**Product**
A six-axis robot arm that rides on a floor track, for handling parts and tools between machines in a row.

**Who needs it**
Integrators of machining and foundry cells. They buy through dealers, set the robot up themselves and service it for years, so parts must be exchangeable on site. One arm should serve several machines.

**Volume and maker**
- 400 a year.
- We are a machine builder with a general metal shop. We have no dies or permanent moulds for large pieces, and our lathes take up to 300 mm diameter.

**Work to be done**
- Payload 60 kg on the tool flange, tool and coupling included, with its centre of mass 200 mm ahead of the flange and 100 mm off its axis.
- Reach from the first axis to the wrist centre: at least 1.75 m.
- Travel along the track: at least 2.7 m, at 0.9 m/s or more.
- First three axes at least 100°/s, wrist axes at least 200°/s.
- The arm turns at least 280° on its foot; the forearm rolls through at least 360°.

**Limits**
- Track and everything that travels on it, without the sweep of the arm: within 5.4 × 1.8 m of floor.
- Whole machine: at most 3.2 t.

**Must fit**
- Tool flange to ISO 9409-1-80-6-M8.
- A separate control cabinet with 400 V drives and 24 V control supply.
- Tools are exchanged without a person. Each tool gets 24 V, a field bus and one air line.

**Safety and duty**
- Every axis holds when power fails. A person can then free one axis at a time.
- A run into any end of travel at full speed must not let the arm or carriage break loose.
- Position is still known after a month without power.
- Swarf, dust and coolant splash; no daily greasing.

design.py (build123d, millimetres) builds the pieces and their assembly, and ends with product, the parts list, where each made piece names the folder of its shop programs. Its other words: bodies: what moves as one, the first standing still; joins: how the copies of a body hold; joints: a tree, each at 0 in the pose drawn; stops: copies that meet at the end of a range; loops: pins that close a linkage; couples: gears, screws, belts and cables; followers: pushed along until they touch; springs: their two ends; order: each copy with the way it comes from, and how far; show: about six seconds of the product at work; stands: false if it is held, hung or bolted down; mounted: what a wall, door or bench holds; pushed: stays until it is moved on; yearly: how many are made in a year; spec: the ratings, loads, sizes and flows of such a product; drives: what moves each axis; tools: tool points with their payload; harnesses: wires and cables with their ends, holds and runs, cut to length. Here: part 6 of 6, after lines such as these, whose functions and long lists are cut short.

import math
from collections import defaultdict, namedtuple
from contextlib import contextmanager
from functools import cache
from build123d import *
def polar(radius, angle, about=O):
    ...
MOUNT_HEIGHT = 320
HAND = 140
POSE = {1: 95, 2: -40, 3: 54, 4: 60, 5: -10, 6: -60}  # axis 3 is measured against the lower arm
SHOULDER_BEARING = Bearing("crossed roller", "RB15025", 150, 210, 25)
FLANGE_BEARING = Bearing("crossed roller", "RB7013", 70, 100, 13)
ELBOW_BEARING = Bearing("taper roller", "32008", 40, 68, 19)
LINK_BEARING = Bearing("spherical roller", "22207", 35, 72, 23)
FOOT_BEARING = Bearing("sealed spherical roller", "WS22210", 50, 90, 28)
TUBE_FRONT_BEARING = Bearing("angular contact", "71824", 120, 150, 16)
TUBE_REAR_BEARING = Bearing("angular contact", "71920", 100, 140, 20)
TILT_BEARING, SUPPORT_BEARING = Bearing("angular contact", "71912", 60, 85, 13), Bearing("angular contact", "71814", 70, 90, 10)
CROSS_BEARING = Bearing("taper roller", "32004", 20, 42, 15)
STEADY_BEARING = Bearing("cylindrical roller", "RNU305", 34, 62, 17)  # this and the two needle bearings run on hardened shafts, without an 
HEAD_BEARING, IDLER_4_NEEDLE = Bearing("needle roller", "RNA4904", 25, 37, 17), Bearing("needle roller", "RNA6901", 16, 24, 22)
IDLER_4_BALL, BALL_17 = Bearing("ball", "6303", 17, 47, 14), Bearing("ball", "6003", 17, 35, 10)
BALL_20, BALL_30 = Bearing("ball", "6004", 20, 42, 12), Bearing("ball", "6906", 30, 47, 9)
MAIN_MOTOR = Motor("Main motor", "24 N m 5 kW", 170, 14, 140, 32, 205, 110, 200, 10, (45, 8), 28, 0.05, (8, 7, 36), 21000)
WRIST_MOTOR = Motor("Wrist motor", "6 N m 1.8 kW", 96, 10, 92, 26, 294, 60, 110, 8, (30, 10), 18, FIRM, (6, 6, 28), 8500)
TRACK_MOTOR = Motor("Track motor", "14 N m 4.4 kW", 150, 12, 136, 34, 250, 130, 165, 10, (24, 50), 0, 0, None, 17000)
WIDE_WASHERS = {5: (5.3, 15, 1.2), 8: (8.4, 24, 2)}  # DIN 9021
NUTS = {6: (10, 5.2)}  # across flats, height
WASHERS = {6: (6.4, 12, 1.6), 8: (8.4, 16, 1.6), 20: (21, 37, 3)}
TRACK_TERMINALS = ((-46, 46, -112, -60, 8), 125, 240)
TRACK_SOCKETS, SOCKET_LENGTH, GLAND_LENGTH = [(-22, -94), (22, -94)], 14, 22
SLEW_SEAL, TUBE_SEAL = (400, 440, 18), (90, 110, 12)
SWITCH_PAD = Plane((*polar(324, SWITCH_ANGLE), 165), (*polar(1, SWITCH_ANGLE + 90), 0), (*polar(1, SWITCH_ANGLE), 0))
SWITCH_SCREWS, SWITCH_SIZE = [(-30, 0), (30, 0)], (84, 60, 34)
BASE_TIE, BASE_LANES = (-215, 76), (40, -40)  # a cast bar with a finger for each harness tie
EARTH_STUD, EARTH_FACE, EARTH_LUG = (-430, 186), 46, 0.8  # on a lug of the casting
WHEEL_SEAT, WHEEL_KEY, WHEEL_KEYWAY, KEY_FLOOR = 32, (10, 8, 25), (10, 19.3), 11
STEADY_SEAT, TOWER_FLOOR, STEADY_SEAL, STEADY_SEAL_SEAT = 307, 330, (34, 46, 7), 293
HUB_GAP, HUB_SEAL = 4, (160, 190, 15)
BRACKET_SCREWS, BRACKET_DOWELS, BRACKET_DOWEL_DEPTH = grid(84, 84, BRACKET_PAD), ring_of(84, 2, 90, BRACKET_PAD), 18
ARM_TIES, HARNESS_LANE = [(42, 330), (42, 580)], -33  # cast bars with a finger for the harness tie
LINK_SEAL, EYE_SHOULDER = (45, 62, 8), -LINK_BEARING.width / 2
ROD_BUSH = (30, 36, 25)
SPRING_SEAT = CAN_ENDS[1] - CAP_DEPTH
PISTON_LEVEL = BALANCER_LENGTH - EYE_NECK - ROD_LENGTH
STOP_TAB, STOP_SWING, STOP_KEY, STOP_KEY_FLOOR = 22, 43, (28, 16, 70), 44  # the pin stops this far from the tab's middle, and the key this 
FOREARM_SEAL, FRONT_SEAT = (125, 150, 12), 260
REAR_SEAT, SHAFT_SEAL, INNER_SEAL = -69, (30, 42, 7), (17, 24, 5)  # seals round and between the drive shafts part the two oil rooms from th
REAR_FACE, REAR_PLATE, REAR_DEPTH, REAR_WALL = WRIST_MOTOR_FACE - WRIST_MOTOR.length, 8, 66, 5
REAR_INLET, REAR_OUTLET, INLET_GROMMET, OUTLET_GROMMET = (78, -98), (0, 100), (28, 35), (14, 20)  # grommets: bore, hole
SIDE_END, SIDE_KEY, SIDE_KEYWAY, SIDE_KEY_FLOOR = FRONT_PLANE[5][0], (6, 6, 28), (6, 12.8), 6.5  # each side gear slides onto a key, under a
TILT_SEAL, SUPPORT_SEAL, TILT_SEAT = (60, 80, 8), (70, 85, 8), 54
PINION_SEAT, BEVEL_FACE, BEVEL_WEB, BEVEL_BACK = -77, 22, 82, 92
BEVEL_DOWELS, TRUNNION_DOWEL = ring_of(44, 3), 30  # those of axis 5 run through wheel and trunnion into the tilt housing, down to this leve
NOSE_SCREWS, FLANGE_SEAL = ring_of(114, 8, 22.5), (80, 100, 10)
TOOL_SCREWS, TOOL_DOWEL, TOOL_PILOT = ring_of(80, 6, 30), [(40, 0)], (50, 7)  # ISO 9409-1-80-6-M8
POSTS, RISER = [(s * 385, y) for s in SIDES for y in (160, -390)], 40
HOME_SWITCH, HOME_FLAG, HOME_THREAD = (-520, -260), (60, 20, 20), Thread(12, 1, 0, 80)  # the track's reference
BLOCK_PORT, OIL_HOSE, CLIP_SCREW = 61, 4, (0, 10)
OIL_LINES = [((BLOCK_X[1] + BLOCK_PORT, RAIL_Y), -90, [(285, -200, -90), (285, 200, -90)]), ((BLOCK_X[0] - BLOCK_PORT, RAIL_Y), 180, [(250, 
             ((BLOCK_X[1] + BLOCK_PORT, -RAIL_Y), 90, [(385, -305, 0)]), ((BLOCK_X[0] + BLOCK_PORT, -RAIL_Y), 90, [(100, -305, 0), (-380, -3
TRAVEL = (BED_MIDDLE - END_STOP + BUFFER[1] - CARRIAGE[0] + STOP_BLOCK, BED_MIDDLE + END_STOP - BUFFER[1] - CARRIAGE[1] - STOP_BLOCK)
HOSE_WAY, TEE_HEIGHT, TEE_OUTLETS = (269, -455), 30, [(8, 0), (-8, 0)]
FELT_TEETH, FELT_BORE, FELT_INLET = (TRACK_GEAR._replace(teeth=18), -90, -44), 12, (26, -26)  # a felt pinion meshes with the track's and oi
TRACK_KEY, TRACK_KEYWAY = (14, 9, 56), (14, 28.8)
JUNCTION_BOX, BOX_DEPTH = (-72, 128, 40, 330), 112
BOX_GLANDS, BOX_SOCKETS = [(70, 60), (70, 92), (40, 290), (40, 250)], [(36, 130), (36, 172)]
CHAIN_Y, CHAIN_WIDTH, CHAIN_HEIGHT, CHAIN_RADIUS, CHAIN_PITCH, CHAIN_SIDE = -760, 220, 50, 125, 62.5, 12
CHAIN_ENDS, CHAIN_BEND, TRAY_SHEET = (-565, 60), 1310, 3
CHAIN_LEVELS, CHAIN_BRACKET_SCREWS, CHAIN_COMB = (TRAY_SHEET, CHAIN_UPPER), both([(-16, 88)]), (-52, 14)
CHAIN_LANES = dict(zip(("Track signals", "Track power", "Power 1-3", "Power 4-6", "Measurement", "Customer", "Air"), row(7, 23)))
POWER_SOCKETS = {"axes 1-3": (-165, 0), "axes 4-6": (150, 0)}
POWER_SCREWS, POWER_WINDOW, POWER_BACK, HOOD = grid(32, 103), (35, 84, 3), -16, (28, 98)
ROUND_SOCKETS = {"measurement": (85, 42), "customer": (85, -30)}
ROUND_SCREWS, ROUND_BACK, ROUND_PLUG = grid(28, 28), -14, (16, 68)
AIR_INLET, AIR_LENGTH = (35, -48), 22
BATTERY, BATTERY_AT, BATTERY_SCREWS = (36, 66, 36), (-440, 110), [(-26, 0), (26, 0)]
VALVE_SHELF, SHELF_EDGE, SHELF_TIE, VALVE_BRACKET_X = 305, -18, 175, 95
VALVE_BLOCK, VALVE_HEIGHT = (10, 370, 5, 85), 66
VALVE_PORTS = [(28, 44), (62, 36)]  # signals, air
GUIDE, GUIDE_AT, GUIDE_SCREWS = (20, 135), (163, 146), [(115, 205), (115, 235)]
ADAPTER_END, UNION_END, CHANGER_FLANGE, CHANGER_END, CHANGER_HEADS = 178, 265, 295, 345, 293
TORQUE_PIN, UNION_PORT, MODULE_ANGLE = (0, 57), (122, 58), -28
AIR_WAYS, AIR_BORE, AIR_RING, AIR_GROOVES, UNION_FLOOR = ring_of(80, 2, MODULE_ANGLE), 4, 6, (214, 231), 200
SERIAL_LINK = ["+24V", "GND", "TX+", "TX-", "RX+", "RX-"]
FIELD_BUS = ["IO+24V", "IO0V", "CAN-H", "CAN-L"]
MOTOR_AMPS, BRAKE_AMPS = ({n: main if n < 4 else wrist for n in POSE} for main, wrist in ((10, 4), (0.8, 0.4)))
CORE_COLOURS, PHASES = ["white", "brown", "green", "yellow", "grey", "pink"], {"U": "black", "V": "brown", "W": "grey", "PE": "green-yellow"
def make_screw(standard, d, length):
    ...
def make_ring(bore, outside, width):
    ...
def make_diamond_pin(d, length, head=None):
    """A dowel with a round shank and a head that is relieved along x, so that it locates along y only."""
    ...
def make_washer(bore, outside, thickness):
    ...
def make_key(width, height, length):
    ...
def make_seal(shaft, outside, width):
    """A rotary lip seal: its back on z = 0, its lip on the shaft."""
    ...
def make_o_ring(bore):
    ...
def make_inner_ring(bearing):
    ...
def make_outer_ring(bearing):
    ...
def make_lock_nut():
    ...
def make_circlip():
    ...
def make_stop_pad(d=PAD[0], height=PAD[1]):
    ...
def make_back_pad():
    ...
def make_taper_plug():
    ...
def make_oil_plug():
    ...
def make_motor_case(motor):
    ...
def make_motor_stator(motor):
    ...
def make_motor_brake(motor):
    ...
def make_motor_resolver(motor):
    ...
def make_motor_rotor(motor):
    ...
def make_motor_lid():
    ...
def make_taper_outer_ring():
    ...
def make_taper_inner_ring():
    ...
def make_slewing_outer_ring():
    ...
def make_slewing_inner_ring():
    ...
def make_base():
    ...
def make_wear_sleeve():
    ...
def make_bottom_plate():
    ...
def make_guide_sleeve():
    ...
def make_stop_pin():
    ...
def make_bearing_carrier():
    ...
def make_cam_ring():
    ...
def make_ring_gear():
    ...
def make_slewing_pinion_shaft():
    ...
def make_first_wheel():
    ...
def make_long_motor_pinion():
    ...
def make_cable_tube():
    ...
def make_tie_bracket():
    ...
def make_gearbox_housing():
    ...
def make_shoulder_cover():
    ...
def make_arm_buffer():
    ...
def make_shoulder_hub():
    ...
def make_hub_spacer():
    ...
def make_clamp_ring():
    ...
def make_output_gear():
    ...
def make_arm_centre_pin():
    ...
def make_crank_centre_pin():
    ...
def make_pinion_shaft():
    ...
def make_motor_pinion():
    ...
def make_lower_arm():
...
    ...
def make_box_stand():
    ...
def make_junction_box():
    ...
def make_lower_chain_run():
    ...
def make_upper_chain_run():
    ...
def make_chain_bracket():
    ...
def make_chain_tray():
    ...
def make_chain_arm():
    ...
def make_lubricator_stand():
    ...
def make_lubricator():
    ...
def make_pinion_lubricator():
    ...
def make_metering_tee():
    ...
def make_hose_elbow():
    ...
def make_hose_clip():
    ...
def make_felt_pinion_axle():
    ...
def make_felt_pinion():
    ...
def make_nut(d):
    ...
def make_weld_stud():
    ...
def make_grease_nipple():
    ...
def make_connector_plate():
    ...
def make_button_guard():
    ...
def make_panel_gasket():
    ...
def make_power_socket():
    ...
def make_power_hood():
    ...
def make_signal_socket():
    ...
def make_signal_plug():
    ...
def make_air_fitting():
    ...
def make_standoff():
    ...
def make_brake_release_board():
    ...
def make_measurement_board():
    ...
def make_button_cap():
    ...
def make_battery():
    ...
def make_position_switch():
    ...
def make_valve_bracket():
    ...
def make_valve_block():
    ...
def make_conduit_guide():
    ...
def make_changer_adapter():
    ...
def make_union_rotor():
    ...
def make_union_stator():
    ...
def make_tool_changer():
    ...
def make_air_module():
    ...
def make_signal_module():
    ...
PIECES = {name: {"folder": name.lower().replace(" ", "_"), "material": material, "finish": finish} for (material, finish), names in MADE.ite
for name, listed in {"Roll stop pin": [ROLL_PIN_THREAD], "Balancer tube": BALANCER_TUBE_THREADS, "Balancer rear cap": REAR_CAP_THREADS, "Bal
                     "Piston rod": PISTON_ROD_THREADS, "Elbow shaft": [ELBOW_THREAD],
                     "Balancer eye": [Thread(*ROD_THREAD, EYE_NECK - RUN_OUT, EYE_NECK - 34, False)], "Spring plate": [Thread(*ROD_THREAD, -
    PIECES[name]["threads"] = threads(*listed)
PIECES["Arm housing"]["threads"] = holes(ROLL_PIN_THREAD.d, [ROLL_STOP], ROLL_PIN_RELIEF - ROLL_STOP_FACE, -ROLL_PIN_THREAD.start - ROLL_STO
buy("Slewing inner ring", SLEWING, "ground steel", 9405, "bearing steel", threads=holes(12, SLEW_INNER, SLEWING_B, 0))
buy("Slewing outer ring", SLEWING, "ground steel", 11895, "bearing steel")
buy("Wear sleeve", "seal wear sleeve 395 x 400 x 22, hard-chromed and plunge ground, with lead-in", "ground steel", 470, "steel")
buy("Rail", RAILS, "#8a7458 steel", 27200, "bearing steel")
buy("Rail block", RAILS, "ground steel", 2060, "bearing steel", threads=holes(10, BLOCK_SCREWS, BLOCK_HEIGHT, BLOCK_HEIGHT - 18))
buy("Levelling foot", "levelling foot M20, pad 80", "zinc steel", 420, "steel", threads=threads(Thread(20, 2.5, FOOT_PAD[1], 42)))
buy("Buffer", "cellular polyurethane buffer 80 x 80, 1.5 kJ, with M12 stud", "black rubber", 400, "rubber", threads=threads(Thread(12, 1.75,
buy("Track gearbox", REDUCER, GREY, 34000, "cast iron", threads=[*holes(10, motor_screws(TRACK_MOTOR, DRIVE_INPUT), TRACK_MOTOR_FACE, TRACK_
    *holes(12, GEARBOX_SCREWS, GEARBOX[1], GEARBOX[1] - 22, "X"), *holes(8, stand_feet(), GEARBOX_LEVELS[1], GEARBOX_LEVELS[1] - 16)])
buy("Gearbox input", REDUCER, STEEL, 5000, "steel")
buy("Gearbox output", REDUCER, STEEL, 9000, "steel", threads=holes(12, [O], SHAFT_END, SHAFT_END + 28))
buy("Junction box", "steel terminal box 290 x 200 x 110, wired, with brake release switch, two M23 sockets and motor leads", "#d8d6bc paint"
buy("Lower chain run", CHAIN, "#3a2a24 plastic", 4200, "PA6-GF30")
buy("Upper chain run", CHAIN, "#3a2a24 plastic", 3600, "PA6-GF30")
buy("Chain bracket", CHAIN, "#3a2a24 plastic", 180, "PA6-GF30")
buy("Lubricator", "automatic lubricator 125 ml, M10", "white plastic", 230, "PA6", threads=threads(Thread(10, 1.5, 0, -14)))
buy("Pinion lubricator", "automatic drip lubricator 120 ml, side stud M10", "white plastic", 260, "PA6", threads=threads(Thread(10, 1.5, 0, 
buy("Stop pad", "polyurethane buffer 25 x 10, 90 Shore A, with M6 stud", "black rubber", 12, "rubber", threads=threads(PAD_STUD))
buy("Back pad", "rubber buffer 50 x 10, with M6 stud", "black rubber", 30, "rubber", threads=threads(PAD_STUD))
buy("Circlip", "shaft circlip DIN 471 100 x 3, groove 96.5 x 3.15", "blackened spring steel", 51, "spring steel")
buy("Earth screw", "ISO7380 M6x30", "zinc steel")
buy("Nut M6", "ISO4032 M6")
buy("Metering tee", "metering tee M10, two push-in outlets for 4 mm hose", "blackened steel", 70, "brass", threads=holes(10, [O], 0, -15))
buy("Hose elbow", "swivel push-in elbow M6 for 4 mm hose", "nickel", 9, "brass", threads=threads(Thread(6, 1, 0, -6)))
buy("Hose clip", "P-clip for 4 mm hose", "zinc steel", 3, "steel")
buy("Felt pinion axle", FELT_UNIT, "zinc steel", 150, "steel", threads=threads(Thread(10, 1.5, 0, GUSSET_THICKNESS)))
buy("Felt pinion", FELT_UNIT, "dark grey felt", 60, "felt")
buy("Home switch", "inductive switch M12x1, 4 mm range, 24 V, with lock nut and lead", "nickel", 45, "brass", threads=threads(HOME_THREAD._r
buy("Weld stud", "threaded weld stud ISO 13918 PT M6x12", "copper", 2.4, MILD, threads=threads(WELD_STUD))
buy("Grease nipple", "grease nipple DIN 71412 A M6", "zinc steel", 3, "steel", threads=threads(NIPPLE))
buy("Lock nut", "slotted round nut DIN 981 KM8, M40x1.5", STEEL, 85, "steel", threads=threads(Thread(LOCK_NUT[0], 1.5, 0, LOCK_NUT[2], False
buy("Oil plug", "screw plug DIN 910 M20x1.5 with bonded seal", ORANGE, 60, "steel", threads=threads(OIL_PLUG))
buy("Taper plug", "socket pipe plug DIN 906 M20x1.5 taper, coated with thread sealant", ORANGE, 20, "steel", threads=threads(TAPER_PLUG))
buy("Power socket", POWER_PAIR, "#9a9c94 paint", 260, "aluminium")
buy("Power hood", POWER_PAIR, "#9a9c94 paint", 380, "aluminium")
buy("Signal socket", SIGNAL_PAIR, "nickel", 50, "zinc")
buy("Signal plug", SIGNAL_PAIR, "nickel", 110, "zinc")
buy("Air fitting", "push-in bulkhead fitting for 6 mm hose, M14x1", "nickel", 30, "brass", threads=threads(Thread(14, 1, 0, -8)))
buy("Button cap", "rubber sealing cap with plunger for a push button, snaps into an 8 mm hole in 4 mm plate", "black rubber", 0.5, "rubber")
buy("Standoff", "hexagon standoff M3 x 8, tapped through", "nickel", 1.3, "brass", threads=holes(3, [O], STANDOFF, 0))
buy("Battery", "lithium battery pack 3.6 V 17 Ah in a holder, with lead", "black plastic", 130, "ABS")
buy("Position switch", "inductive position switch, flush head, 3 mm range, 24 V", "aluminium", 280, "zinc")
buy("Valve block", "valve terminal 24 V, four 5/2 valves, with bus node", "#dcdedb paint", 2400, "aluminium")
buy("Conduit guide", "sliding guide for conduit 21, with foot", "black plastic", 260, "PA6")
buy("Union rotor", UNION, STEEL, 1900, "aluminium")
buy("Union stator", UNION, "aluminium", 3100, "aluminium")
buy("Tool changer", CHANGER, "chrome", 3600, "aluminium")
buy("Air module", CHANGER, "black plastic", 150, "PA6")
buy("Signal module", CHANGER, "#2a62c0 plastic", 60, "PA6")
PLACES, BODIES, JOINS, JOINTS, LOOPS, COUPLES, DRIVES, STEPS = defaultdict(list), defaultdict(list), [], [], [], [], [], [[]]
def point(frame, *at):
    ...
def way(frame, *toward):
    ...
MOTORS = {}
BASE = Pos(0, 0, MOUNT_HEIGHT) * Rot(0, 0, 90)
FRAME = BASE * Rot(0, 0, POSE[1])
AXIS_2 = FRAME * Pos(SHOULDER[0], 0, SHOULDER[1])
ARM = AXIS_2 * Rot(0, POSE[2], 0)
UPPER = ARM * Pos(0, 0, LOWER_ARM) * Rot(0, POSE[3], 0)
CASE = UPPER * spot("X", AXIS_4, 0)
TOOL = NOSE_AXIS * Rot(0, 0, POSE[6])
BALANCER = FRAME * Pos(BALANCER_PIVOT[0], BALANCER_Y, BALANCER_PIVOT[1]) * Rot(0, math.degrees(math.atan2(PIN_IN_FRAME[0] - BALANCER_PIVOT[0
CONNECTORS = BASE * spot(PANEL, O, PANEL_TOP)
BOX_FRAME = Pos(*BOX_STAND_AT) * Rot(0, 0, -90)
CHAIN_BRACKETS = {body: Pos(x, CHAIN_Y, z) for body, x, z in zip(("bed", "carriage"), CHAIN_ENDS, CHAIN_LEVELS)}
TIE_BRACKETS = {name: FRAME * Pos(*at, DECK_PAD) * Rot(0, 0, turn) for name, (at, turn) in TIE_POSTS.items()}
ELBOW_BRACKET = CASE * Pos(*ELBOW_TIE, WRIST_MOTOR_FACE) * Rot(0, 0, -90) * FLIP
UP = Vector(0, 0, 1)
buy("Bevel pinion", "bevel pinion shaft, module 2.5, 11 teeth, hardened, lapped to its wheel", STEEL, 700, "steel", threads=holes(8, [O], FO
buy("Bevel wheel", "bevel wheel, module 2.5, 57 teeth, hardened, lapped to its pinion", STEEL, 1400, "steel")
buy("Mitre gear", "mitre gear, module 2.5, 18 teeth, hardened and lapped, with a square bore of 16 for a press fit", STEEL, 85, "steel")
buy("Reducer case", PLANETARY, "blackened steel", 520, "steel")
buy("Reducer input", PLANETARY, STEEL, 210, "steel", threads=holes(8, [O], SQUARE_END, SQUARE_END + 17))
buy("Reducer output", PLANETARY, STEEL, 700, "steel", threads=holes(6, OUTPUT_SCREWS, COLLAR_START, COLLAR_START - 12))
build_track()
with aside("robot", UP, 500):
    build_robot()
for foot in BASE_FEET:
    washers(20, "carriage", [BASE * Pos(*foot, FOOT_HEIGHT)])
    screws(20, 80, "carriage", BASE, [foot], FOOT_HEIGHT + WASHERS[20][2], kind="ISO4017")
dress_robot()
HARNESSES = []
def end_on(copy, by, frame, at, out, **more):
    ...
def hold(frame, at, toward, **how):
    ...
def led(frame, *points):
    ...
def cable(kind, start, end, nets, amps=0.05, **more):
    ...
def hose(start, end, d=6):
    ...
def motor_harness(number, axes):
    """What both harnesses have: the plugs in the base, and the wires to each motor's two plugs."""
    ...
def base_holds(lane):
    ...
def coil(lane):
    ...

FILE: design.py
def wire_robot():
    before_covers = f"Link washer-{len(PLACES['Link washer'])}"
    ends, wires, cables = motor_harness(1, (1, 2, 3))
    HARNESSES.append({
        "name": "Axes 1-3", "after": before_covers, "cables": cables,
        "ends": ends | {"supply": {"board": "Brake release board-1", "ref": "J1"}, "earth": end_on("Earth screw-1", "ring M6", BASE, (*EARTH_STUD, EARTH_FACE + NUTS[6][1]), (0, -1, 0), row=UP)},
        "wires": [*wires, ["PE", "power.32", "earth", "2.5 mm2 green-yellow flex 600 V", 0]] + [[net, f"power.{18 + pin}", f"supply.{pin}", f"0.75 mm2 {colour}", sum(BRAKE_AMPS.values())] for pin, net, colour in ((1, "SERVICE", "red"), (2, "GND", "blue"), (3, "RELEASE", "orange"))],
        "holds": {**base_holds(BASE_LANES[0]), "deck": hold(TIE_BRACKETS["lower"], (40, 0, 50), (0, 0, 1), tie="Tie bracket-1"), "fork": hold(FRAME, (-75, 30, 440), (-1, 0, 0), body="frame"),
                  "branch 1": hold(FRAME, (-122, 235, 330), (0, 1, 0), body="frame"), "branch 2": hold(FRAME, (-112, 105, 385), (0, 1, -0.4), body="frame"), "branch 3": hold(FRAME, (-107, -170, 376), (0, -1, 0), body="frame")},
        "runs": [{"via": ["power", 270, "fan"], "cover": "ties"}, ["supply", 225, "fan"], ["earth", 220, "fan"], {"via": ["brakes", 220, "fan"], "cover": "ties"}, ["resolvers", 165, "fan"],
                 {"via": ["fan", 40, "base", 1000, *coil(0), point(BASE, -8, 12, 140), "deck", 105, "fork"], "cover": "braid"},
                 {"via": ["fork", 280, *led(FRAME, (-128, 70, 400), (-122, 150, 335)), "branch 1"], "cover": "orange sleeve"},
                 {"via": ["fork", 120, point(FRAME, -118, 60, 415), "branch 2"], "cover": "orange sleeve"},
                 {"via": ["fork", 245, point(FRAME, -125, -20, 432), "branch 3"], "cover": "orange sleeve"},
                 {"via": ["branch 1", 300, *led(FRAME, (-170, 345, 315), (-240, 335, 345)), "motor 1"], "cover": "orange sleeve"}, ["branch 1", 205, point(FRAME, -160, 312, 335), "resolver 1"],
                 *(run for n, length in ((2, 150), (3, 135)) for run in ({"via": [f"branch {n}", length, f"motor {n}"], "cover": "orange sleeve"}, [f"branch {n}", length, f"resolver {n}"]))]})
    ends, wires, cables = motor_harness(2, (4, 5, 6))
    ports = [(VALVE_BLOCK[1] + 6, y, VALVE_SHELF + z) for y, z in VALVE_PORTS]
    HARNESSES.append({
        "name": "Axes 4-6", "after": before_covers, "wires": wires,
        "ends": ends | {"customer": end_on("Connector plate-1", "M23 12", CONNECTORS, (*ROUND_SOCKETS["customer"], ROUND_BACK), (0, 0, -1), drawn="Signal socket-2", keyed="turned insert", fitted_in_place=True),
                        "air": end_on("Air fitting-1", "fitting", CONNECTORS, (*AIR_INLET, -AIR_LENGTH), (0, 0, -1)),
                        "bus node": end_on("Valve block-1", "screw", UPPER, ports[0], (1, 0, 0)), "valves": end_on("Valve block-1", "fitting", UPPER, ports[1], (1, 0, 0))},
        "cables": [*cables, cable("grey 4x0.34 robot cable, twisted pairs", "customer", "bus node", FIELD_BUS, 1), hose("air", "valves")],
        "holds": {**base_holds(BASE_LANES[1]), "deck": hold(TIE_BRACKETS["upper"], (38.5, 0, 50), (0, 0, 1), tie="Tie bracket-2"),
                  **{name: hold(ARM, (x - 18.5, HARNESS_LANE, z + 24), (0, 0, 1), tie="Lower arm-1") for name, (x, z) in zip(("foot", "head"), ARM_TIES)},
                  "elbow": hold(ELBOW_BRACKET, (38.5, 0, 50), (0, 0, 1), tie="Tie bracket-3"), "fork": hold(CASE, (*REAR_INLET, REAR_FACE - 14), (0, 0, -1), body="upper arm"),
                  "shelf": hold(UPPER, (SHELF_TIE, SHELF_EDGE - 6, VALVE_SHELF - 2.5), (1, 0, 0), tie="Valve bracket-1")},
        "runs": [{"via": ["power", 265, "fan"], "cover": "ties"}, {"via": ["brakes", 230, "fan"], "cover": "ties"}, ["resolvers", 155, "fan"], ["customer", 250, "fan"], ["air", 245, "fan"],
                 {"via": ["fan", 40, "base", 1080, *coil(1), point(BASE, 10, -10, 140), "deck", 745, point(AXIS_2, -50, HARNESS_LANE, -20), "foot", 252, "head",
                          590, point(ARM, 0, -20, 770), point(UPPER, -40, 10, -10), "elbow", 268, "fork"], "cover": "braid"},
                 *({"via": ["fork", length, f"{end} {n}"], "cover": "ties"} for n, length in ((4, 240), (5, 185), (6, 155)) for end in ("motor", "resolver")),
                 ["fork", 915, *led(CASE, (30, 0, -505), (*REAR_OUTLET, -470), (*REAR_OUTLET, -430)), point(UPPER, -150, -20, 314), "shelf"],
                 ["shelf", 340, *led(UPPER, (270, 5, 272), (385, 28, 280), (418, 28, 320)), "bus node"], ["shelf", 390, *led(UPPER, (270, 30, 258), (400, 62, 270), (432, 62, 310)), "valves"]]})
    HARNESSES.append({
        "name": "Serial link", "after": "@connector plate",
        "ends": {"socket": end_on("Connector plate-1", "M23 12", CONNECTORS, (*ROUND_SOCKETS["measurement"], ROUND_BACK), (0, 0, -1), drawn="Signal socket-1", keyed="turned insert"), "board": {"board": "Measurement board-1", "ref": "J1"}},
        "cables": [cable("6x0.14 cable, twisted pairs", "socket", "board", SERIAL_LINK)], "runs": [["socket", 180, "board"]]})
    HARNESSES.append({
        "name": "Battery lead", "after": "Battery-1",
        "ends": {"cell": end_on("Battery-1", "lead", BASE, (BATTERY_AT[0], BATTERY_AT[1] - BATTERY[1] / 2, 24), (0, -1, 0)), "board": {"board": "Measurement board-1", "ref": "J4"}},
        "wires": [["BATTERY", "cell.1", "board.1", "AWG24 red", 0.01], ["GND", "cell.2", "board.2", "AWG24 black", 0.01]],
        "runs": [["cell", 325, *led(BASE, (-452, 0, 16), (-450, -135, 16), (-400, -146, 40)), "board"]]})
    HARNESSES.append({
        "name": "Tool conduit",
        "ends": {"valves": end_on("Valve block-1", "fitting", UPPER, (VALVE_BLOCK[0] - GLAND_LENGTH, 45, VALVE_SHELF + 27), (-1, 0, 0), fitted_in_place=True),
                 "union": end_on("Union stator-1", "fitting", TOOL, (*UNION_PORT, 190 - GLAND_LENGTH), (0, 0, -1), fitted_in_place=True)},
        "cables": [cable("4x0.34 robot cable, twisted pairs", "valves", "union", FIELD_BUS, 1), hose("valves", "union"), hose("valves", "union")],
        "runs": [{"via": ["valves", 2060, *led(UPPER, (-200, 55, 340), (-350, 105, 265), (-340, 145, 165), (-170, *GUIDE_AT), *((x, *GUIDE_AT) for x in GUIDE), (480, 150, 180), (800, 150, 187), (970, 125, 212)), "union"],
                  "cover": "conduit 21"}]})
    HARNESSES.append({
        "name": "Changer lead", "after": "Union rotor-1",
        "ends": {"slip ring": end_on("Union rotor-1", "lead", TOOL, (0, 0, UNION_FLOOR), (0, 0, 1)), "changer": end_on("Tool changer-1", "XH 4", TOOL, (0, 0, UNION_END + TOOL_PILOT[1]), (0, 0, -1), row=way(TOOL, 1, 0, 0))},
        "wires": [[net, f"slip ring.{pin}", f"changer.{pin}", f"AWG24 {colour} silicone", 1] for pin, (net, colour) in enumerate(zip(FIELD_BUS, CORE_COLOURS), 1)],
        "runs": [["slip ring", 125, *led(TOOL, *((*polar(12, 120 * k), UNION_FLOOR + 15 * k) for k in (1, 2, 3))), "changer"]]})


def wire_track():
    panel, side = (0, 0, 1), JUNCTION_BOX[1]
    hoods = [end_on(f"Power socket-{k}", "heavy-duty 32", CONNECTORS, (x, y - 14, HOOD[1] + GLAND_LENGTH), panel, drawn=f"Power hood-{k}", amps=40, keyed="coding pins") for k, (x, y) in enumerate(POWER_SOCKETS.values(), 1)]
    plugs = [end_on(f"Signal socket-{k}", "M23 12", CONNECTORS, (*at, ROUND_PLUG[1]), panel, drawn=f"Signal plug-{k}", keyed="turned insert") for k, at in enumerate(ROUND_SOCKETS.values(), 1)]
    box_plugs = [end_on("Junction box-1", by, BOX_FRAME, (x, side + SOCKET_LENGTH, z), (0, 1, 0)) for by, (x, z) in zip(("M23 8", "M23 12"), BOX_SOCKETS)]
    glands = [end_on("Junction box-1", "mould", BOX_FRAME, (x, side + GLAND_LENGTH, z), (0, 1, 0)) for x, z in BOX_GLANDS]
    in_chain = round(2 * CHAIN_BEND - sum(CHAIN_ENDS) - 2 * CHAIN_COMB[0] + math.pi * CHAIN_RADIUS)
    for name, kind, d, amps, end, length, points in (
            ("Power 1-3", "pink 22-core screened chain cable", 18, MOTOR_AMPS[1], hoods[0], 840, [(-160, -785, 215), (-245, -755, 330), (-190, -690, 500)]),
            ("Power 4-6", "pink 18-core screened chain cable", 16, MOTOR_AMPS[4], hoods[1], 900, [(-120, -760, 250), (-170, -745, 340), (-60, -730, 420), (90, -670, 510)]),
            ("Measurement", "grey 6x0.25 screened chain cable", 8, 0.05, plugs[0], 700, [(-110, -734, 200), (-160, -700, 260), (-40, -640, 420), (60, -570, 540)]),
            ("Customer", "grey 4x0.34 screened chain cable", 8, 1, plugs[1], 600, [(-100, -716, 205), (-140, -680, 260), (-30, -640, 380), (60, -600, 470)]),
            ("Air", "white PU hose", 6, 0, end_on("Air fitting-1", "fitting", CONNECTORS, (*AIR_INLET, AIR_LENGTH), panel), 560, [(-90, -698, 215), (-125, -660, 265), (-30, -610, 380)]),
            ("Track power", "pink 8-core screened chain cable", 14, 9, box_plugs[0], 740, [(-170, -805, 165), (-300, -730, 200), (-390, -680, 370)]),
            ("Track signals", "grey 10x0.25 screened chain cable", 8, 0.05, box_plugs[1], 880, [(-190, -825, 120), (-300, -770, 160), (-345, -700, 400)])):
        (bar_x, bar_z), lane = CHAIN_COMB, CHAIN_LANES[name]
        HARNESSES.append({
            "name": name, "after": "Chain bracket-2", "cables": [{"kind": kind, "d": d, "from": "cabinet", "to": "robot", "amps": amps}],
            "ends": {"cabinet": {"by": "open", "at": [-1250, CHAIN_Y + lane, d / 2], "out": [1, 0, 0]}, "robot": end | {"after": "Tool changer-1"}},
            "holds": {body: hold(frame, (bar_x, lane, bar_z + 2.2 + d / 2), (1, 0, 0), tie=f"Chain bracket-{k}") for k, (body, frame) in enumerate(CHAIN_BRACKETS.items(), 1)},
            "runs": [["cabinet", 634, "bed"], {"via": ["bed", in_chain, "carriage"], "chain": True}, ["carriage", length, *led(CHAIN_BRACKETS["carriage"], *((bar_x - x, lane, bar_z + 2.2 + d / 2) for x in (20, 45))), *map(list, points), "robot"]]})
    case, place = MOTORS[7]
    motor_plugs = [end_on(case, by, place, (*at, TRACK_TERMINALS[1] - SOCKET_LENGTH), (0, 0, -1)) for by, at in zip(("M23 8", "M23 12"), TRACK_SOCKETS)]
    switch = end_on("Position switch-1", "mould", BASE * SWITCH_PAD.location, (0, 20, SWITCH_SIZE[2] + 14), panel)
    for gland, (name, kind, d, amps, end, length, points) in zip(glands, (
            ("Track motor", "pink 8-core flexible cable", 12, 9, motor_plugs[0], 635, [(-510, -745, 365), (-640, -785, 340), (-800, -800, 355)]),
            ("Track resolver", "grey 6x0.14 screened cable", 6, 0.02, motor_plugs[1], 575, [(-515, -735, 400), (-640, -770, 372), (-790, -785, 380)]),
            ("Position switch", "black 4x0.34 cable", 6, 0.5, switch, 590, [(-490, -600, 600), (-420, -300, 500)]),
            ("Home switch", "black 3x0.25 cable", 4, 0.1, end_on("Home switch-1", "mould", PLACES["Home switch"][0], (0, 0, HOME_THREAD.end), panel), 610, [(-500, -600, 540), (-520, -300, 340)]))):
        HARNESSES.append({"name": name, "ends": {"box": gland, "unit": end}, "cables": [{"kind": kind, "d": d, "from": "box", "to": "unit", "amps": amps}], "runs": [["box", length, *map(list, points), "unit"]]})


def pipe_track():
    places = iter(enumerate(PLACES["Hose clip"], 1))
    for k, ((_, _, clips), lengths, last) in enumerate(zip(OIL_LINES, ((450, 405, 275), (450, 455, 350, 445, 295), (410, 125), (440, 485, 130)), ([], [[-620, 440, 208], [-650, 415, 210]], [], []))):
        tee, outlet = k // 2, TEE_OUTLETS[k % 2]
        holds = {f"clip {n}": hold(place, (0, 0, 4), (1, 0, 0), by=f"Hose clip-{n}") for _, (n, place) in zip(clips, places)}
        ends = {"tee": end_on(f"Metering tee-{tee + 1}", "fitting", PLACES["Metering tee"][tee], (*outlet, -TEE_HEIGHT), (0, 0, -1), after=f"Metering tee-{tee + 1}"),
                "block": end_on(f"Hose elbow-{k + 1}", "fitting", PLACES["Hose elbow"][k], (16, 0, 11), (1, 0, 0))}
        run = [word for pair in zip(["tee", *holds], lengths) for word in pair]
        run.insert(2, [HOSE_WAY[0] + outlet[0], HOSE_WAY[1] + 10 - 20 * tee, MOUNT_HEIGHT - RISER / 2])
        HARNESSES.append({"name": f"Rail oil {k + 1}", "ends": ends, "holds": holds, "cables": [hose("tee", "block", OIL_HOSE)], "runs": [[*run, *last, "block"]]})
    HARNESSES.append({"name": "Pinion oil", "cables": [hose("cup", "felt", OIL_HOSE)], "runs": [["cup", 100, "felt"]],
                      "ends": {"cup": end_on("Pinion lubricator-1", "fitting", PLACES["Pinion lubricator"][0], (0, -110, 50), (0, -1, 0)),
                               "felt": end_on("Felt pinion axle-1", "fitting", PLACES["Felt pinion axle"][0], (0, -FELT_INLET[0], FELT_INLET[1]), (0, -1, 0))}})


wire_robot()
wire_track()
pipe_track()


def copies(piece, shape):
    return [place * shape for place in PLACES[piece]]


if __name__ == "__main__":
    assembly = Compound(children=[
        *copies("Sleeper", make_sleeper()),  # Sleeper
        *copies("Bed beam", make_bed_beam()),  # Bed beam
        *copies("Rack seat", make_rack_seat()),  # Rack seat
        *copies("Guard beam", make_guard_beam()),  # Guard beam
        *copies("End plate", make_end_plate()),  # End plate
        *copies("Dowel 8x12", make_ring(0, 8, 12)),  # Dowel 8x12
        *copies("Levelling foot", make_levelling_foot()),  # Levelling foot
        *copies("Deck sheet", make_deck_sheet()),  # Deck sheet
        *copies("Button screw M6x12", make_screw("ISO7380", 6, 12)),  # Button screw M6x12
        *copies("Buffer", make_buffer()),  # Buffer
        *copies("Home flag", make_home_flag()),  # Home flag
        *copies("Rail", make_rail()),  # Rail
        *copies("Cap screw M8x30", make_screw("ISO4762", 8, 30)),  # Cap screw M8x30
        *copies("Rail block", make_rail_block()),  # Rail block
        *copies("Rack", make_rack()),  # Rack
        *copies("Cap screw M8x55", make_screw("ISO4762", 8, 55)),  # Cap screw M8x55
        *copies("Chain tray", make_chain_tray()),  # Chain tray
        *copies("Weld stud", make_weld_stud()),  # Weld stud
        *copies("Carriage plate", make_carriage_plate()),  # Carriage plate
        *copies("Drive bracket", make_drive_bracket()),  # Drive bracket
        *copies("Gusset", make_gusset()),  # Gusset
        *copies("Chain arm", make_chain_arm()),  # Chain arm
        *copies("Cap screw M10x40", make_screw("ISO4762", 10, 40)),  # Cap screw M10x40
        *copies("Stop block", make_stop_block()),  # Stop block
        *copies("Cap screw M12x60", make_screw("ISO4762", 12, 60)),  # Cap screw M12x60
        *copies("Lower chain run", make_lower_chain_run()),  # Lower chain run
        *copies("Upper chain run", make_upper_chain_run()),  # Upper chain run
        *copies("Chain bracket", make_chain_bracket()),  # Chain bracket
        *copies("Nut M6", make_nut(6)),  # Nut M6
        *copies("Track gearbox", make_track_gearbox()),  # Track gearbox
        *copies("Gearbox input", make_gearbox_input()),  # Gearbox input
        *copies("Gearbox output", make_gearbox_output()),  # Gearbox output
        *copies("Key 14x9x56", make_key(*TRACK_KEY)),  # Key 14x9x56
        *copies("Track pinion", make_track_pinion()),  # Track pinion
        *copies("End washer", make_end_washer()),  # End washer
        *copies("Cap screw M12x30", make_screw("ISO4762", 12, 30)),  # Cap screw M12x30
        *copies("Cap screw M12x40", make_screw("ISO4762", 12, 40)),  # Cap screw M12x40
        *copies("Track motor case", make_motor_case(TRACK_MOTOR)),  # Track motor case
        *copies("Track motor rotor", make_motor_rotor(TRACK_MOTOR)),  # Track motor rotor
        *copies("Track motor stator", make_motor_stator(TRACK_MOTOR)),  # Track motor stator
        *copies("Track motor brake", make_motor_brake(TRACK_MOTOR)),  # Track motor brake
        *copies("Track motor resolver", make_motor_resolver(TRACK_MOTOR)),  # Track motor resolver
        *copies("O-ring 136", make_o_ring(136)),  # O-ring 136
        *copies("Cap screw M10x25", make_screw("ISO4762", 10, 25)),  # Cap screw M10x25
        *copies("Box stand", make_box_stand()),  # Box stand
        *copies("Cap screw M8x16", make_screw("ISO4762", 8, 16)),  # Cap screw M8x16
        *copies("Junction box", make_junction_box()),  # Junction box
        *copies("Felt pinion axle", make_felt_pinion_axle()),  # Felt pinion axle
        *copies("Felt pinion", make_felt_pinion()),  # Felt pinion
        *copies("Pinion lubricator", make_pinion_lubricator()),  # Pinion lubricator
        *copies("Hatch cover", make_hatch_cover()),  # Hatch cover
        *copies("Home switch", make_home_switch()),  # Home switch
        *copies("Hose elbow", make_hose_elbow()),  # Hose elbow
        *copies("Hose clip", make_hose_clip()),  # Hose clip
        *copies("Button screw M5x10", make_screw("ISO7380", 5, 10)),  # Button screw M5x10
        *copies("Riser post", make_riser_post()),  # Riser post
        *copies("Riser plate", make_riser_plate()),  # Riser plate
        *copies("Washer M20", make_washer(*WASHERS[20])),  # Washer M20
        *copies("Hexagon bolt M20x160", make_screw("ISO4017", 20, 160)),  # Hexagon bolt M20x160
        *copies("Guide sleeve", make_guide_sleeve()),  # Guide sleeve
        *copies("Gearbox housing", make_gearbox_housing()),  # Gearbox housing
        *copies("Bearing 30206 inner ring", make_taper_inner_ring()),  # Bearing 30206 inner ring
        *copies("Bearing 30206 outer ring", make_taper_outer_ring()),  # Bearing 30206 outer ring
        *copies("Bearing carrier", make_bearing_carrier()),  # Bearing carrier
        *copies("Slewing inner ring", make_slewing_inner_ring()),  # Slewing inner ring
        *copies("Slewing outer ring", make_slewing_outer_ring()),  # Slewing outer ring
        *copies("Cap screw M12x45", make_screw("ISO4762", 12, 45)),  # Cap screw M12x45
        *copies("Ring gear", make_ring_gear()),  # Ring gear
        *copies("Cap screw M12x80", make_screw("ISO4762", 12, 80)),  # Cap screw M12x80
        *copies("Slewing pinion shaft", make_slewing_pinion_shaft()),  # Slewing pinion shaft
        *copies("Key 10x8x25", make_key(*WHEEL_KEY)),  # Key 10x8x25
        *copies("First wheel", make_first_wheel()),  # First wheel
        *copies("Dowel 10x24", make_ring(0, 10, 24)),  # Dowel 10x24
        *copies("Diamond pin 10x24", make_diamond_pin(10, 24)),  # Diamond pin 10x24
        *copies("Cap screw M10x30", make_screw("ISO4762", 10, 30)),  # Cap screw M10x30
        *copies("Shaft seal 400x440", make_seal(*SLEW_SEAL)),  # Shaft seal 400x440
        *copies("Cam ring", make_cam_ring()),  # Cam ring
        *copies("Washer M6", make_washer(*WASHERS[6])),  # Washer M6
        *copies("Button screw M6x20", make_screw("ISO7380", 6, 20)),  # Button screw M6x20
        *copies("Base", make_base()),  # Base
        *copies("Wear sleeve", make_wear_sleeve()),  # Wear sleeve
        *copies("Shaft seal 90x110", make_seal(*TUBE_SEAL)),  # Shaft seal 90x110
        *copies("Stop pin", make_stop_pin()),  # Stop pin
        *copies("Position switch", make_position_switch()),  # Position switch
        *copies("Cap screw M6x16", make_screw("ISO4762", 6, 16)),  # Cap screw M6x16
        *copies("Cable tube", make_cable_tube()),  # Cable tube
        *copies("Taper plug", make_taper_plug()),  # Taper plug
        *copies("Arm buffer", make_arm_buffer()),  # Arm buffer
        *copies("Tie bracket", make_tie_bracket()),  # Tie bracket
        *copies("Shaft seal 34x46", make_seal(*STEADY_SEAL)),  # Shaft seal 34x46
        *copies("Bearing RNU305", make_ring(*STEADY_BEARING[2:])),  # Bearing RNU305
        *copies("Grease nipple", make_grease_nipple()),  # Grease nipple
        *copies("Main motor case", make_motor_case(MAIN_MOTOR)),  # Main motor case
        *copies("Main motor rotor", make_motor_rotor(MAIN_MOTOR)),  # Main motor rotor
        *copies("Main motor stator", make_motor_stator(MAIN_MOTOR)),  # Main motor stator
        *copies("Main motor brake", make_motor_brake(MAIN_MOTOR)),  # Main motor brake
        *copies("Main motor resolver", make_motor_resolver(MAIN_MOTOR)),  # Main motor resolver
        *copies("O-ring 116", make_o_ring(116)),  # O-ring 116
        *copies("Long motor pinion", make_long_motor_pinion()),  # Long motor pinion
        *copies("Key 8x7x36", make_key(*MAIN_MOTOR.key)),  # Key 8x7x36
        *copies("Painted cap screw M10x30", make_screw("ISO4762", 10, 30)),  # Painted cap screw M10x30
        *copies("Motor lid", make_motor_lid()),  # Motor lid
        *copies("Painted button screw M5x14", make_screw("ISO7380", 5, 14)),  # Painted button screw M5x14
        *copies("Shaft seal 160x190", make_seal(*HUB_SEAL)),  # Shaft seal 160x190
        *copies("Shoulder hub", make_shoulder_hub()),  # Shoulder hub
        *copies("Bearing RB15025 inner ring", make_inner_ring(SHOULDER_BEARING)),  # Bearing RB15025 inner ring
        *copies("Bearing RB15025 outer ring", make_outer_ring(SHOULDER_BEARING)),  # Bearing RB15025 outer ring
        *copies("Clamp ring", make_clamp_ring()),  # Clamp ring
        *copies("Countersunk screw M8x20", make_screw("ISO10642", 8, 20)),  # Countersunk screw M8x20
        *copies("Hub spacer", make_hub_spacer()),  # Hub spacer
        *copies("Output gear", make_output_gear()),  # Output gear
        *copies("Cap screw M8x40", make_screw("ISO4762", 8, 40)),  # Cap screw M8x40
        *copies("Lower arm", make_lower_arm()),  # Lower arm
        *copies("Bearing WS22210 inner ring", make_inner_ring(FOOT_BEARING)),  # Bearing WS22210 inner ring
        *copies("Bearing WS22210 outer ring", make_outer_ring(FOOT_BEARING)),  # Bearing WS22210 outer ring
        *copies("Back pad", make_back_pad()),  # Back pad
        *copies("Damper", make_damper()),  # Damper
        *copies("Washer M8", make_washer(*WASHERS[8])),  # Washer M8
        *copies("Button screw M8x20", make_screw("ISO7380", 8, 20)),  # Button screw M8x20
        *copies("Link pin", make_link_pin()),  # Link pin
        *copies("Countersunk screw M6x16", make_screw("ISO10642", 6, 16)),  # Countersunk screw M6x16
        *copies("Balancer tube", make_balancer_tube()),  # Balancer tube
        *copies("Balancer front cap", make_balancer_front_cap()),  # Balancer front cap
        *copies("Rod bush", make_ring(*ROD_BUSH)),  # Rod bush
        *copies("Balancer spring", make_balancer_spring()),  # Balancer spring
        *copies("Piston rod", make_piston_rod()),  # Piston rod
        *copies("Spring plate", make_spring_plate()),  # Spring plate
        *copies("Balancer rear cap", make_balancer_rear_cap()),  # Balancer rear cap
        *copies("Balancer eye", make_balancer_eye()),  # Balancer eye
        *copies("Bearing 22207 inner ring", make_inner_ring(LINK_BEARING)),  # Bearing 22207 inner ring
        *copies("Bearing 22207 outer ring", make_outer_ring(LINK_BEARING)),  # Bearing 22207 outer ring
        *copies("Shaft seal 45x62", make_seal(*LINK_SEAL)),  # Shaft seal 45x62
        *copies("Eye ring", make_eye_ring()),  # Eye ring
        *copies("Balancer bracket", make_balancer_bracket()),  # Balancer bracket
        *copies("Link washer", make_link_washer()),  # Link washer
        *copies("Countersunk screw M10x25", make_screw("ISO10642", 10, 25)),  # Countersunk screw M10x25
        *copies("Arm centre pin", make_arm_centre_pin()),  # Arm centre pin
        *copies("Dowel 16x100", make_ring(0, 16, 100)),  # Dowel 16x100
        *copies("Cap screw M14x110", make_screw("ISO4762", 14, 110)),  # Cap screw M14x110
        *copies("Dowel 12x40", make_ring(0, 12, 40)),  # Dowel 12x40
        *copies("Diamond pin 12x40", make_diamond_pin(12, 40, BRACKET_DOWEL_DEPTH)),  # Diamond pin 12x40
        *copies("Cap screw M16x45", make_screw("ISO4762", 16, 45)),  # Cap screw M16x45
        *copies("Parallel arm", make_parallel_arm()),  # Parallel arm
        *copies("Counterweight", make_counterweight()),  # Counterweight
        *copies("Painted cap screw M16x45", make_screw("ISO4762", 16, 45)),  # Painted cap screw M16x45
        *copies("Tie rod", make_tie_rod()),  # Tie rod
        *copies("Crank centre pin", make_crank_centre_pin()),  # Crank centre pin
        *copies("Pinion shaft", make_pinion_shaft()),  # Pinion shaft
        *copies("Shoulder cover", make_shoulder_cover()),  # Shoulder cover
        *copies("Painted cap screw M10x50", make_screw("ISO4762", 10, 50)),  # Painted cap screw M10x50
        *copies("Oil plug", make_oil_plug()),  # Oil plug
        *copies("Motor pinion", make_motor_pinion()),  # Motor pinion
        *copies("Arm housing", make_arm_housing()),  # Arm housing
        *copies("Forearm tube", make_forearm_tube()),  # Forearm tube
        *copies("Forearm flange", make_forearm_flange()),  # Forearm flange
        *copies("Shaft seal 125x150", make_seal(*FOREARM_SEAL)),  # Shaft seal 125x150
        *copies("Bearing 71824 inner ring", make_inner_ring(TUBE_FRONT_BEARING)),  # Bearing 71824 inner ring
        *copies("Bearing 71824 outer ring", make_outer_ring(TUBE_FRONT_BEARING)),  # Bearing 71824 outer ring
        *copies("Key 28x16x70", make_key(*STOP_KEY)),  # Key 28x16x70
        *copies("Stop ring", make_stop_ring()),  # Stop ring
        *copies("Roll pad", make_roll_pad()),  # Roll pad
        *copies("Circlip", make_circlip()),  # Circlip
        *copies("Roll stop pin", make_roll_stop_pin()),  # Roll stop pin
        *copies("Bearing 71920 inner ring", make_inner_ring(TUBE_REAR_BEARING)),  # Bearing 71920 inner ring
        *copies("Bearing 71920 outer ring", make_outer_ring(TUBE_REAR_BEARING)),  # Bearing 71920 outer ring
        *copies("Bearing RNA6901", make_ring(*IDLER_4_NEEDLE[2:])),  # Bearing RNA6901
        *copies("Dowel 6x20", make_ring(0, 6, 20)),  # Dowel 6x20
        *copies("Tube gear", make_tube_gear()),  # Tube gear
        *copies("Cap screw M6x35", make_screw("ISO4762", 6, 35)),  # Cap screw M6x35
        *copies("Shaft seal 30x42", make_seal(*SHAFT_SEAL)),  # Shaft seal 30x42
        *copies("Tube pinion shaft", make_tube_pinion_shaft()),  # Tube pinion shaft
        *copies("Tilt drive shaft", make_tilt_drive_shaft()),  # Tilt drive shaft
        *copies("Bearing 6906 inner ring", make_inner_ring(BALL_30)),  # Bearing 6906 inner ring
        *copies("Bearing 6906 outer ring", make_outer_ring(BALL_30)),  # Bearing 6906 outer ring
        *copies("Shaft seal 17x24", make_seal(*INNER_SEAL)),  # Shaft seal 17x24
        *copies("Tilt wheel", make_tilt_wheel()),  # Tilt wheel
        *copies("Tilt centre gear", make_tilt_centre_gear()),  # Tilt centre gear
        *copies("Turn drive shaft", make_turn_drive_shaft()),  # Turn drive shaft
        *copies("Turn wheel", make_turn_wheel()),  # Turn wheel
        *copies("Dowel 6x36", make_ring(0, 6, 36)),  # Dowel 6x36
        *copies("Turn centre gear", make_turn_centre_gear()),  # Turn centre gear
        *copies("Roll wheel", make_roll_wheel()),  # Roll wheel
        *copies("Dowel 8x20", make_ring(0, 8, 20)),  # Dowel 8x20
        *copies("Diamond pin 8x20", make_diamond_pin(8, 20)),  # Diamond pin 8x20
        *copies("Motor plate", make_motor_plate()),  # Motor plate
        *copies("Bearing 6003 inner ring", make_inner_ring(BALL_17)),  # Bearing 6003 inner ring
        *copies("Bearing 6003 outer ring", make_outer_ring(BALL_17)),  # Bearing 6003 outer ring
        *copies("Bearing 6303 inner ring", make_inner_ring(IDLER_4_BALL)),  # Bearing 6303 inner ring
        *copies("Bearing 6303 outer ring", make_outer_ring(IDLER_4_BALL)),  # Bearing 6303 outer ring
        *copies("Painted cap screw M8x25", make_screw("ISO4762", 8, 25)),  # Painted cap screw M8x25
        *copies("Wrist motor case", make_motor_case(WRIST_MOTOR)),  # Wrist motor case
        *copies("Wrist motor rotor", make_motor_rotor(WRIST_MOTOR)),  # Wrist motor rotor
        *copies("Wrist motor stator", make_motor_stator(WRIST_MOTOR)),  # Wrist motor stator
        *copies("Wrist motor brake", make_motor_brake(WRIST_MOTOR)),  # Wrist motor brake
        *copies("Wrist motor resolver", make_motor_resolver(WRIST_MOTOR)),  # Wrist motor resolver
        *copies("O-ring 66", make_o_ring(66)),  # O-ring 66
        *copies("Roll pinion", make_roll_pinion()),  # Roll pinion
        *copies("Key 6x6x28", make_key(*SIDE_KEY)),  # Key 6x6x28
        *copies("Tilt pinion", make_tilt_pinion()),  # Tilt pinion
        *copies("Turn pinion", make_turn_pinion()),  # Turn pinion
        *copies("Rear plate", make_rear_plate()),  # Rear plate
        *copies("Grommet 28", make_grommet(*INLET_GROMMET)),  # Grommet 28
        *copies("Grommet 14", make_grommet(*OUTLET_GROMMET)),  # Grommet 14
        *copies("Wrist fork", make_wrist_fork()),  # Wrist fork
        *copies("Stop pad", make_stop_pad()),  # Stop pad
        *copies("Shaft seal 60x80", make_seal(*TILT_SEAL)),  # Shaft seal 60x80

        *copies("Bearing 71912 inner ring", make_inner_ring(TILT_BEARING)),  # Bearing 71912 inner ring
        *copies("Bearing 71912 outer ring", make_outer_ring(TILT_BEARING)),  # Bearing 71912 outer ring
        *copies("Shaft seal 70x85", make_seal(*SUPPORT_SEAL)),  # Shaft seal 70x85
        *copies("Bearing 71814 inner ring", make_inner_ring(SUPPORT_BEARING)),  # Bearing 71814 inner ring
        *copies("Bearing 71814 outer ring", make_outer_ring(SUPPORT_BEARING)),  # Bearing 71814 outer ring
        *copies("Tilt housing", make_tilt_housing()),  # Tilt housing
        *copies("Diamond pin 6x16", make_diamond_pin(6, 16)),  # Diamond pin 6x16
        *copies("Diamond pin 8x16", make_diamond_pin(8, 16)),  # Diamond pin 8x16
        *copies("Tool flange", make_tool_flange()),  # Tool flange
        *copies("Nose ring", make_nose_ring()),  # Nose ring
        *copies("Shaft seal 80x100", make_seal(*FLANGE_SEAL)),  # Shaft seal 80x100
        *copies("Bearing RB7013 inner ring", make_inner_ring(FLANGE_BEARING)),  # Bearing RB7013 inner ring
        *copies("Bearing RB7013 outer ring", make_outer_ring(FLANGE_BEARING)),  # Bearing RB7013 outer ring
        *copies("Flange collar", make_flange_collar()),  # Flange collar
        *copies("Reducer case", make_reducer_case()),  # Reducer case
        *copies("Reducer input", make_reducer_input()),  # Reducer input
        *copies("Reducer output", make_reducer_output()),  # Reducer output
        *copies("Cap screw M6x40", make_screw("ISO4762", 6, 40)),  # Cap screw M6x40
        *copies("Mitre gear", make_mitre_gear()),  # Mitre gear
        *copies("Wide washer M8", make_washer(*WIDE_WASHERS[8])),  # Wide washer M8
        *copies("Button screw M8x16", make_screw("ISO7380", 8, 16)),  # Button screw M8x16
        *copies("Cap screw M5x16", make_screw("ISO4762", 5, 16)),  # Cap screw M5x16
        *copies("Bevel pinion", make_bevel_pinion()),  # Bevel pinion
        *copies("Bearing RNA4904", make_ring(*HEAD_BEARING[2:])),  # Bearing RNA4904
        *copies("Pinion spacer", make_pinion_spacer()),  # Pinion spacer
        *copies("Bearing 6004 inner ring", make_inner_ring(BALL_20)),  # Bearing 6004 inner ring
        *copies("Bearing 6004 outer ring", make_outer_ring(BALL_20)),  # Bearing 6004 outer ring
        *copies("Wide washer M5", make_washer(*WIDE_WASHERS[5])),  # Wide washer M5
        *copies("Tilt side gear", make_tilt_side_gear()),  # Tilt side gear
        *copies("Turn side gear", make_turn_side_gear()),  # Turn side gear
        *copies("Drive trunnion", make_drive_trunnion()),  # Drive trunnion
        *copies("Diamond pin 8x60", make_diamond_pin(8, 60, TRUNNION_DOWEL + 60 - BEVEL_WEB)),  # Diamond pin 8x60
        *copies("Bevel wheel", make_bevel_wheel()),  # Bevel wheel
        *copies("Cap screw M8x65", make_screw("ISO4762", 8, 65)),  # Cap screw M8x65
        *copies("Support trunnion", make_support_trunnion()),  # Support trunnion
        *copies("Bearing 32004 inner ring", make_inner_ring(CROSS_BEARING)),  # Bearing 32004 inner ring
        *copies("Bearing 32004 outer ring", make_outer_ring(CROSS_BEARING)),  # Bearing 32004 outer ring
        *copies("Cross shaft", make_cross_shaft()),  # Cross shaft
        *copies("Cap screw M5x35", make_screw("ISO4762", 5, 35)),  # Cap screw M5x35
        *copies("Dowel 8x16", make_ring(0, 8, 16)),  # Dowel 8x16
        *copies("Cap screw M8x18", make_screw("ISO4762", 8, 18)),  # Cap screw M8x18
        *copies("Wrist cover", make_wrist_cover()),  # Wrist cover
        *copies("Painted cap screw M5x12", make_screw("ISO4762", 5, 12)),  # Painted cap screw M5x12
        *copies("Elbow shaft", make_elbow_shaft()),  # Elbow shaft
        *copies("Bearing 32008 inner ring", make_inner_ring(ELBOW_BEARING)),  # Bearing 32008 inner ring
        *copies("Bearing 32008 outer ring", make_outer_ring(ELBOW_BEARING)),  # Bearing 32008 outer ring
        *copies("Lock nut", make_lock_nut()),  # Lock nut
        *copies("Elbow cap", make_elbow_cap()),  # Elbow cap
        *copies("Rear cover", make_rear_cover()),  # Rear cover
        *copies("Cap screw M6x65", make_screw("ISO4762", 6, 65)),  # Cap screw M6x65
        *copies("Earth screw", make_screw("ISO7380", 6, 30)),  # Earth screw
        *copies("Panel gasket", make_panel_gasket()),  # Panel gasket
        *copies("Connector plate", make_connector_plate()),  # Connector plate
        *copies("Standoff", make_standoff()),  # Standoff
        *copies("Cap screw M3x8", make_screw("ISO4762", 3, 8)),  # Cap screw M3x8
        *copies("Brake release board", make_brake_release_board()),  # Brake release board
        *copies("Cap screw M3x5", make_screw("ISO4762", 3, 5)),  # Cap screw M3x5
        *copies("Power socket", make_power_socket()),  # Power socket
        *copies("Power hood", make_power_hood()),  # Power hood
        *copies("Cap screw M4x8", make_screw("ISO4762", 4, 8)),  # Cap screw M4x8
        *copies("Signal socket", make_signal_socket()),  # Signal socket
        *copies("Signal plug", make_signal_plug()),  # Signal plug
        *copies("Button cap", make_button_cap()),  # Button cap
        *copies("Button guard", make_button_guard()),  # Button guard
        *copies("Cap screw M4x12", make_screw("ISO4762", 4, 12)),  # Cap screw M4x12
        *copies("Air fitting", make_air_fitting()),  # Air fitting
        *copies("Button screw M6x14", make_screw("ISO7380", 6, 14)),  # Button screw M6x14
        *copies("Bottom plate", make_bottom_plate()),  # Bottom plate
        *copies("Cap screw M3x6", make_screw("ISO4762", 3, 6)),  # Cap screw M3x6
        *copies("Measurement board", make_measurement_board()),  # Measurement board
        *copies("Battery", make_battery()),  # Battery
        *copies("Cap screw M3x10", make_screw("ISO4762", 3, 10)),  # Cap screw M3x10
        *copies("Hexagon bolt M20x80", make_screw("ISO4017", 20, 80)),  # Hexagon bolt M20x80
        *copies("Lubricator stand", make_lubricator_stand()),  # Lubricator stand
        *copies("Lubricator", make_lubricator()),  # Lubricator
        *copies("Metering tee", make_metering_tee()),  # Metering tee
        *copies("Valve bracket", make_valve_bracket()),  # Valve bracket
        *copies("Conduit guide", make_conduit_guide()),  # Conduit guide
        *copies("Button screw M5x14", make_screw("ISO7380", 5, 14)),  # Button screw M5x14
        *copies("Valve block", make_valve_block()),  # Valve block
        *copies("Cap screw M5x25", make_screw("ISO4762", 5, 25)),  # Cap screw M5x25
        *copies("Changer adapter", make_changer_adapter()),  # Changer adapter
        *copies("Dowel 8x80", make_ring(0, 8, 80)),  # Dowel 8x80
        *copies("Diamond pin 6x20", make_diamond_pin(6, 20)),  # Diamond pin 6x20
        *copies("Union rotor", make_union_rotor()),  # Union rotor
        *copies("Union stator", make_union_stator()),  # Union stator
        *copies("O-ring 6", make_o_ring(AIR_RING)),  # O-ring 6
        *copies("Tool changer", make_tool_changer()),  # Tool changer
        *copies("Air module", make_air_module()),  # Air module
        *copies("Signal module", make_signal_module()),  # Signal module
        *copies("Cap screw M8x130", make_screw("ISO4762", 8, 130)),  # Cap screw M8x130
    ])

product = {
    "name": "Six-axis parallel-link robot on a floor track",
    "yearly": 400,
    "pieces": PIECES,
    "bodies": BODIES,
    "joins": JOINS,
    "joints": JOINTS,
    "couples": COUPLES,
    "drives": DRIVES,
    "loops": LOOPS,
    "stops": [{"joint": "track", "at": end, "between": [f"Stop block-{k}", f"Buffer-{k}"]} for end, k in zip(TRAVEL, (2, 1))],
    "followers": [{"joint": "stop ring", "between": ["Stop ring-1", "Roll stop pin-1"], "pushed": True}],
    "springs": [{"copy": "Balancer spring-1", "from": ["piston", point(BALANCER, 0, 0, PISTON_LEVEL)], "to": ["can", point(BALANCER, 0, 0, SPRING_SEAT)]}],
    "tools": [{"on": "Tool flange-1", "at": point(TOOL, 0, 0, HAND), "payload_kg": 60}],
    "harnesses": HARNESSES,
    "order": STEPS[0],
    "stands": False,
    "mounted": [name for name in BODIES["bed"] if name.startswith(("Levelling foot", "Chain tray"))],  # the site's anchors go through sleepers and tray, and draw the feet down
    "spec": {"grams": 1040000 + 1800000},
    "show": [{"move": dict(zip(["track", *(f"axis {n}" for n in POSE)], values)), "seconds": seconds} for *values, seconds in (
        (-900, -95, 45, -45, -60, 10, 0, 1.6),
        (-900, -95, 85, -65, -60, 66, 150, 1.1),
        (-900, -95, 45, -60, -60, 100, 150, 0.8),
        (-150, -185, 70, -50, 30, -40, -90, 1.5),
        (0, 0, 0, 0, 0, 0, 0, 1.8))],
}
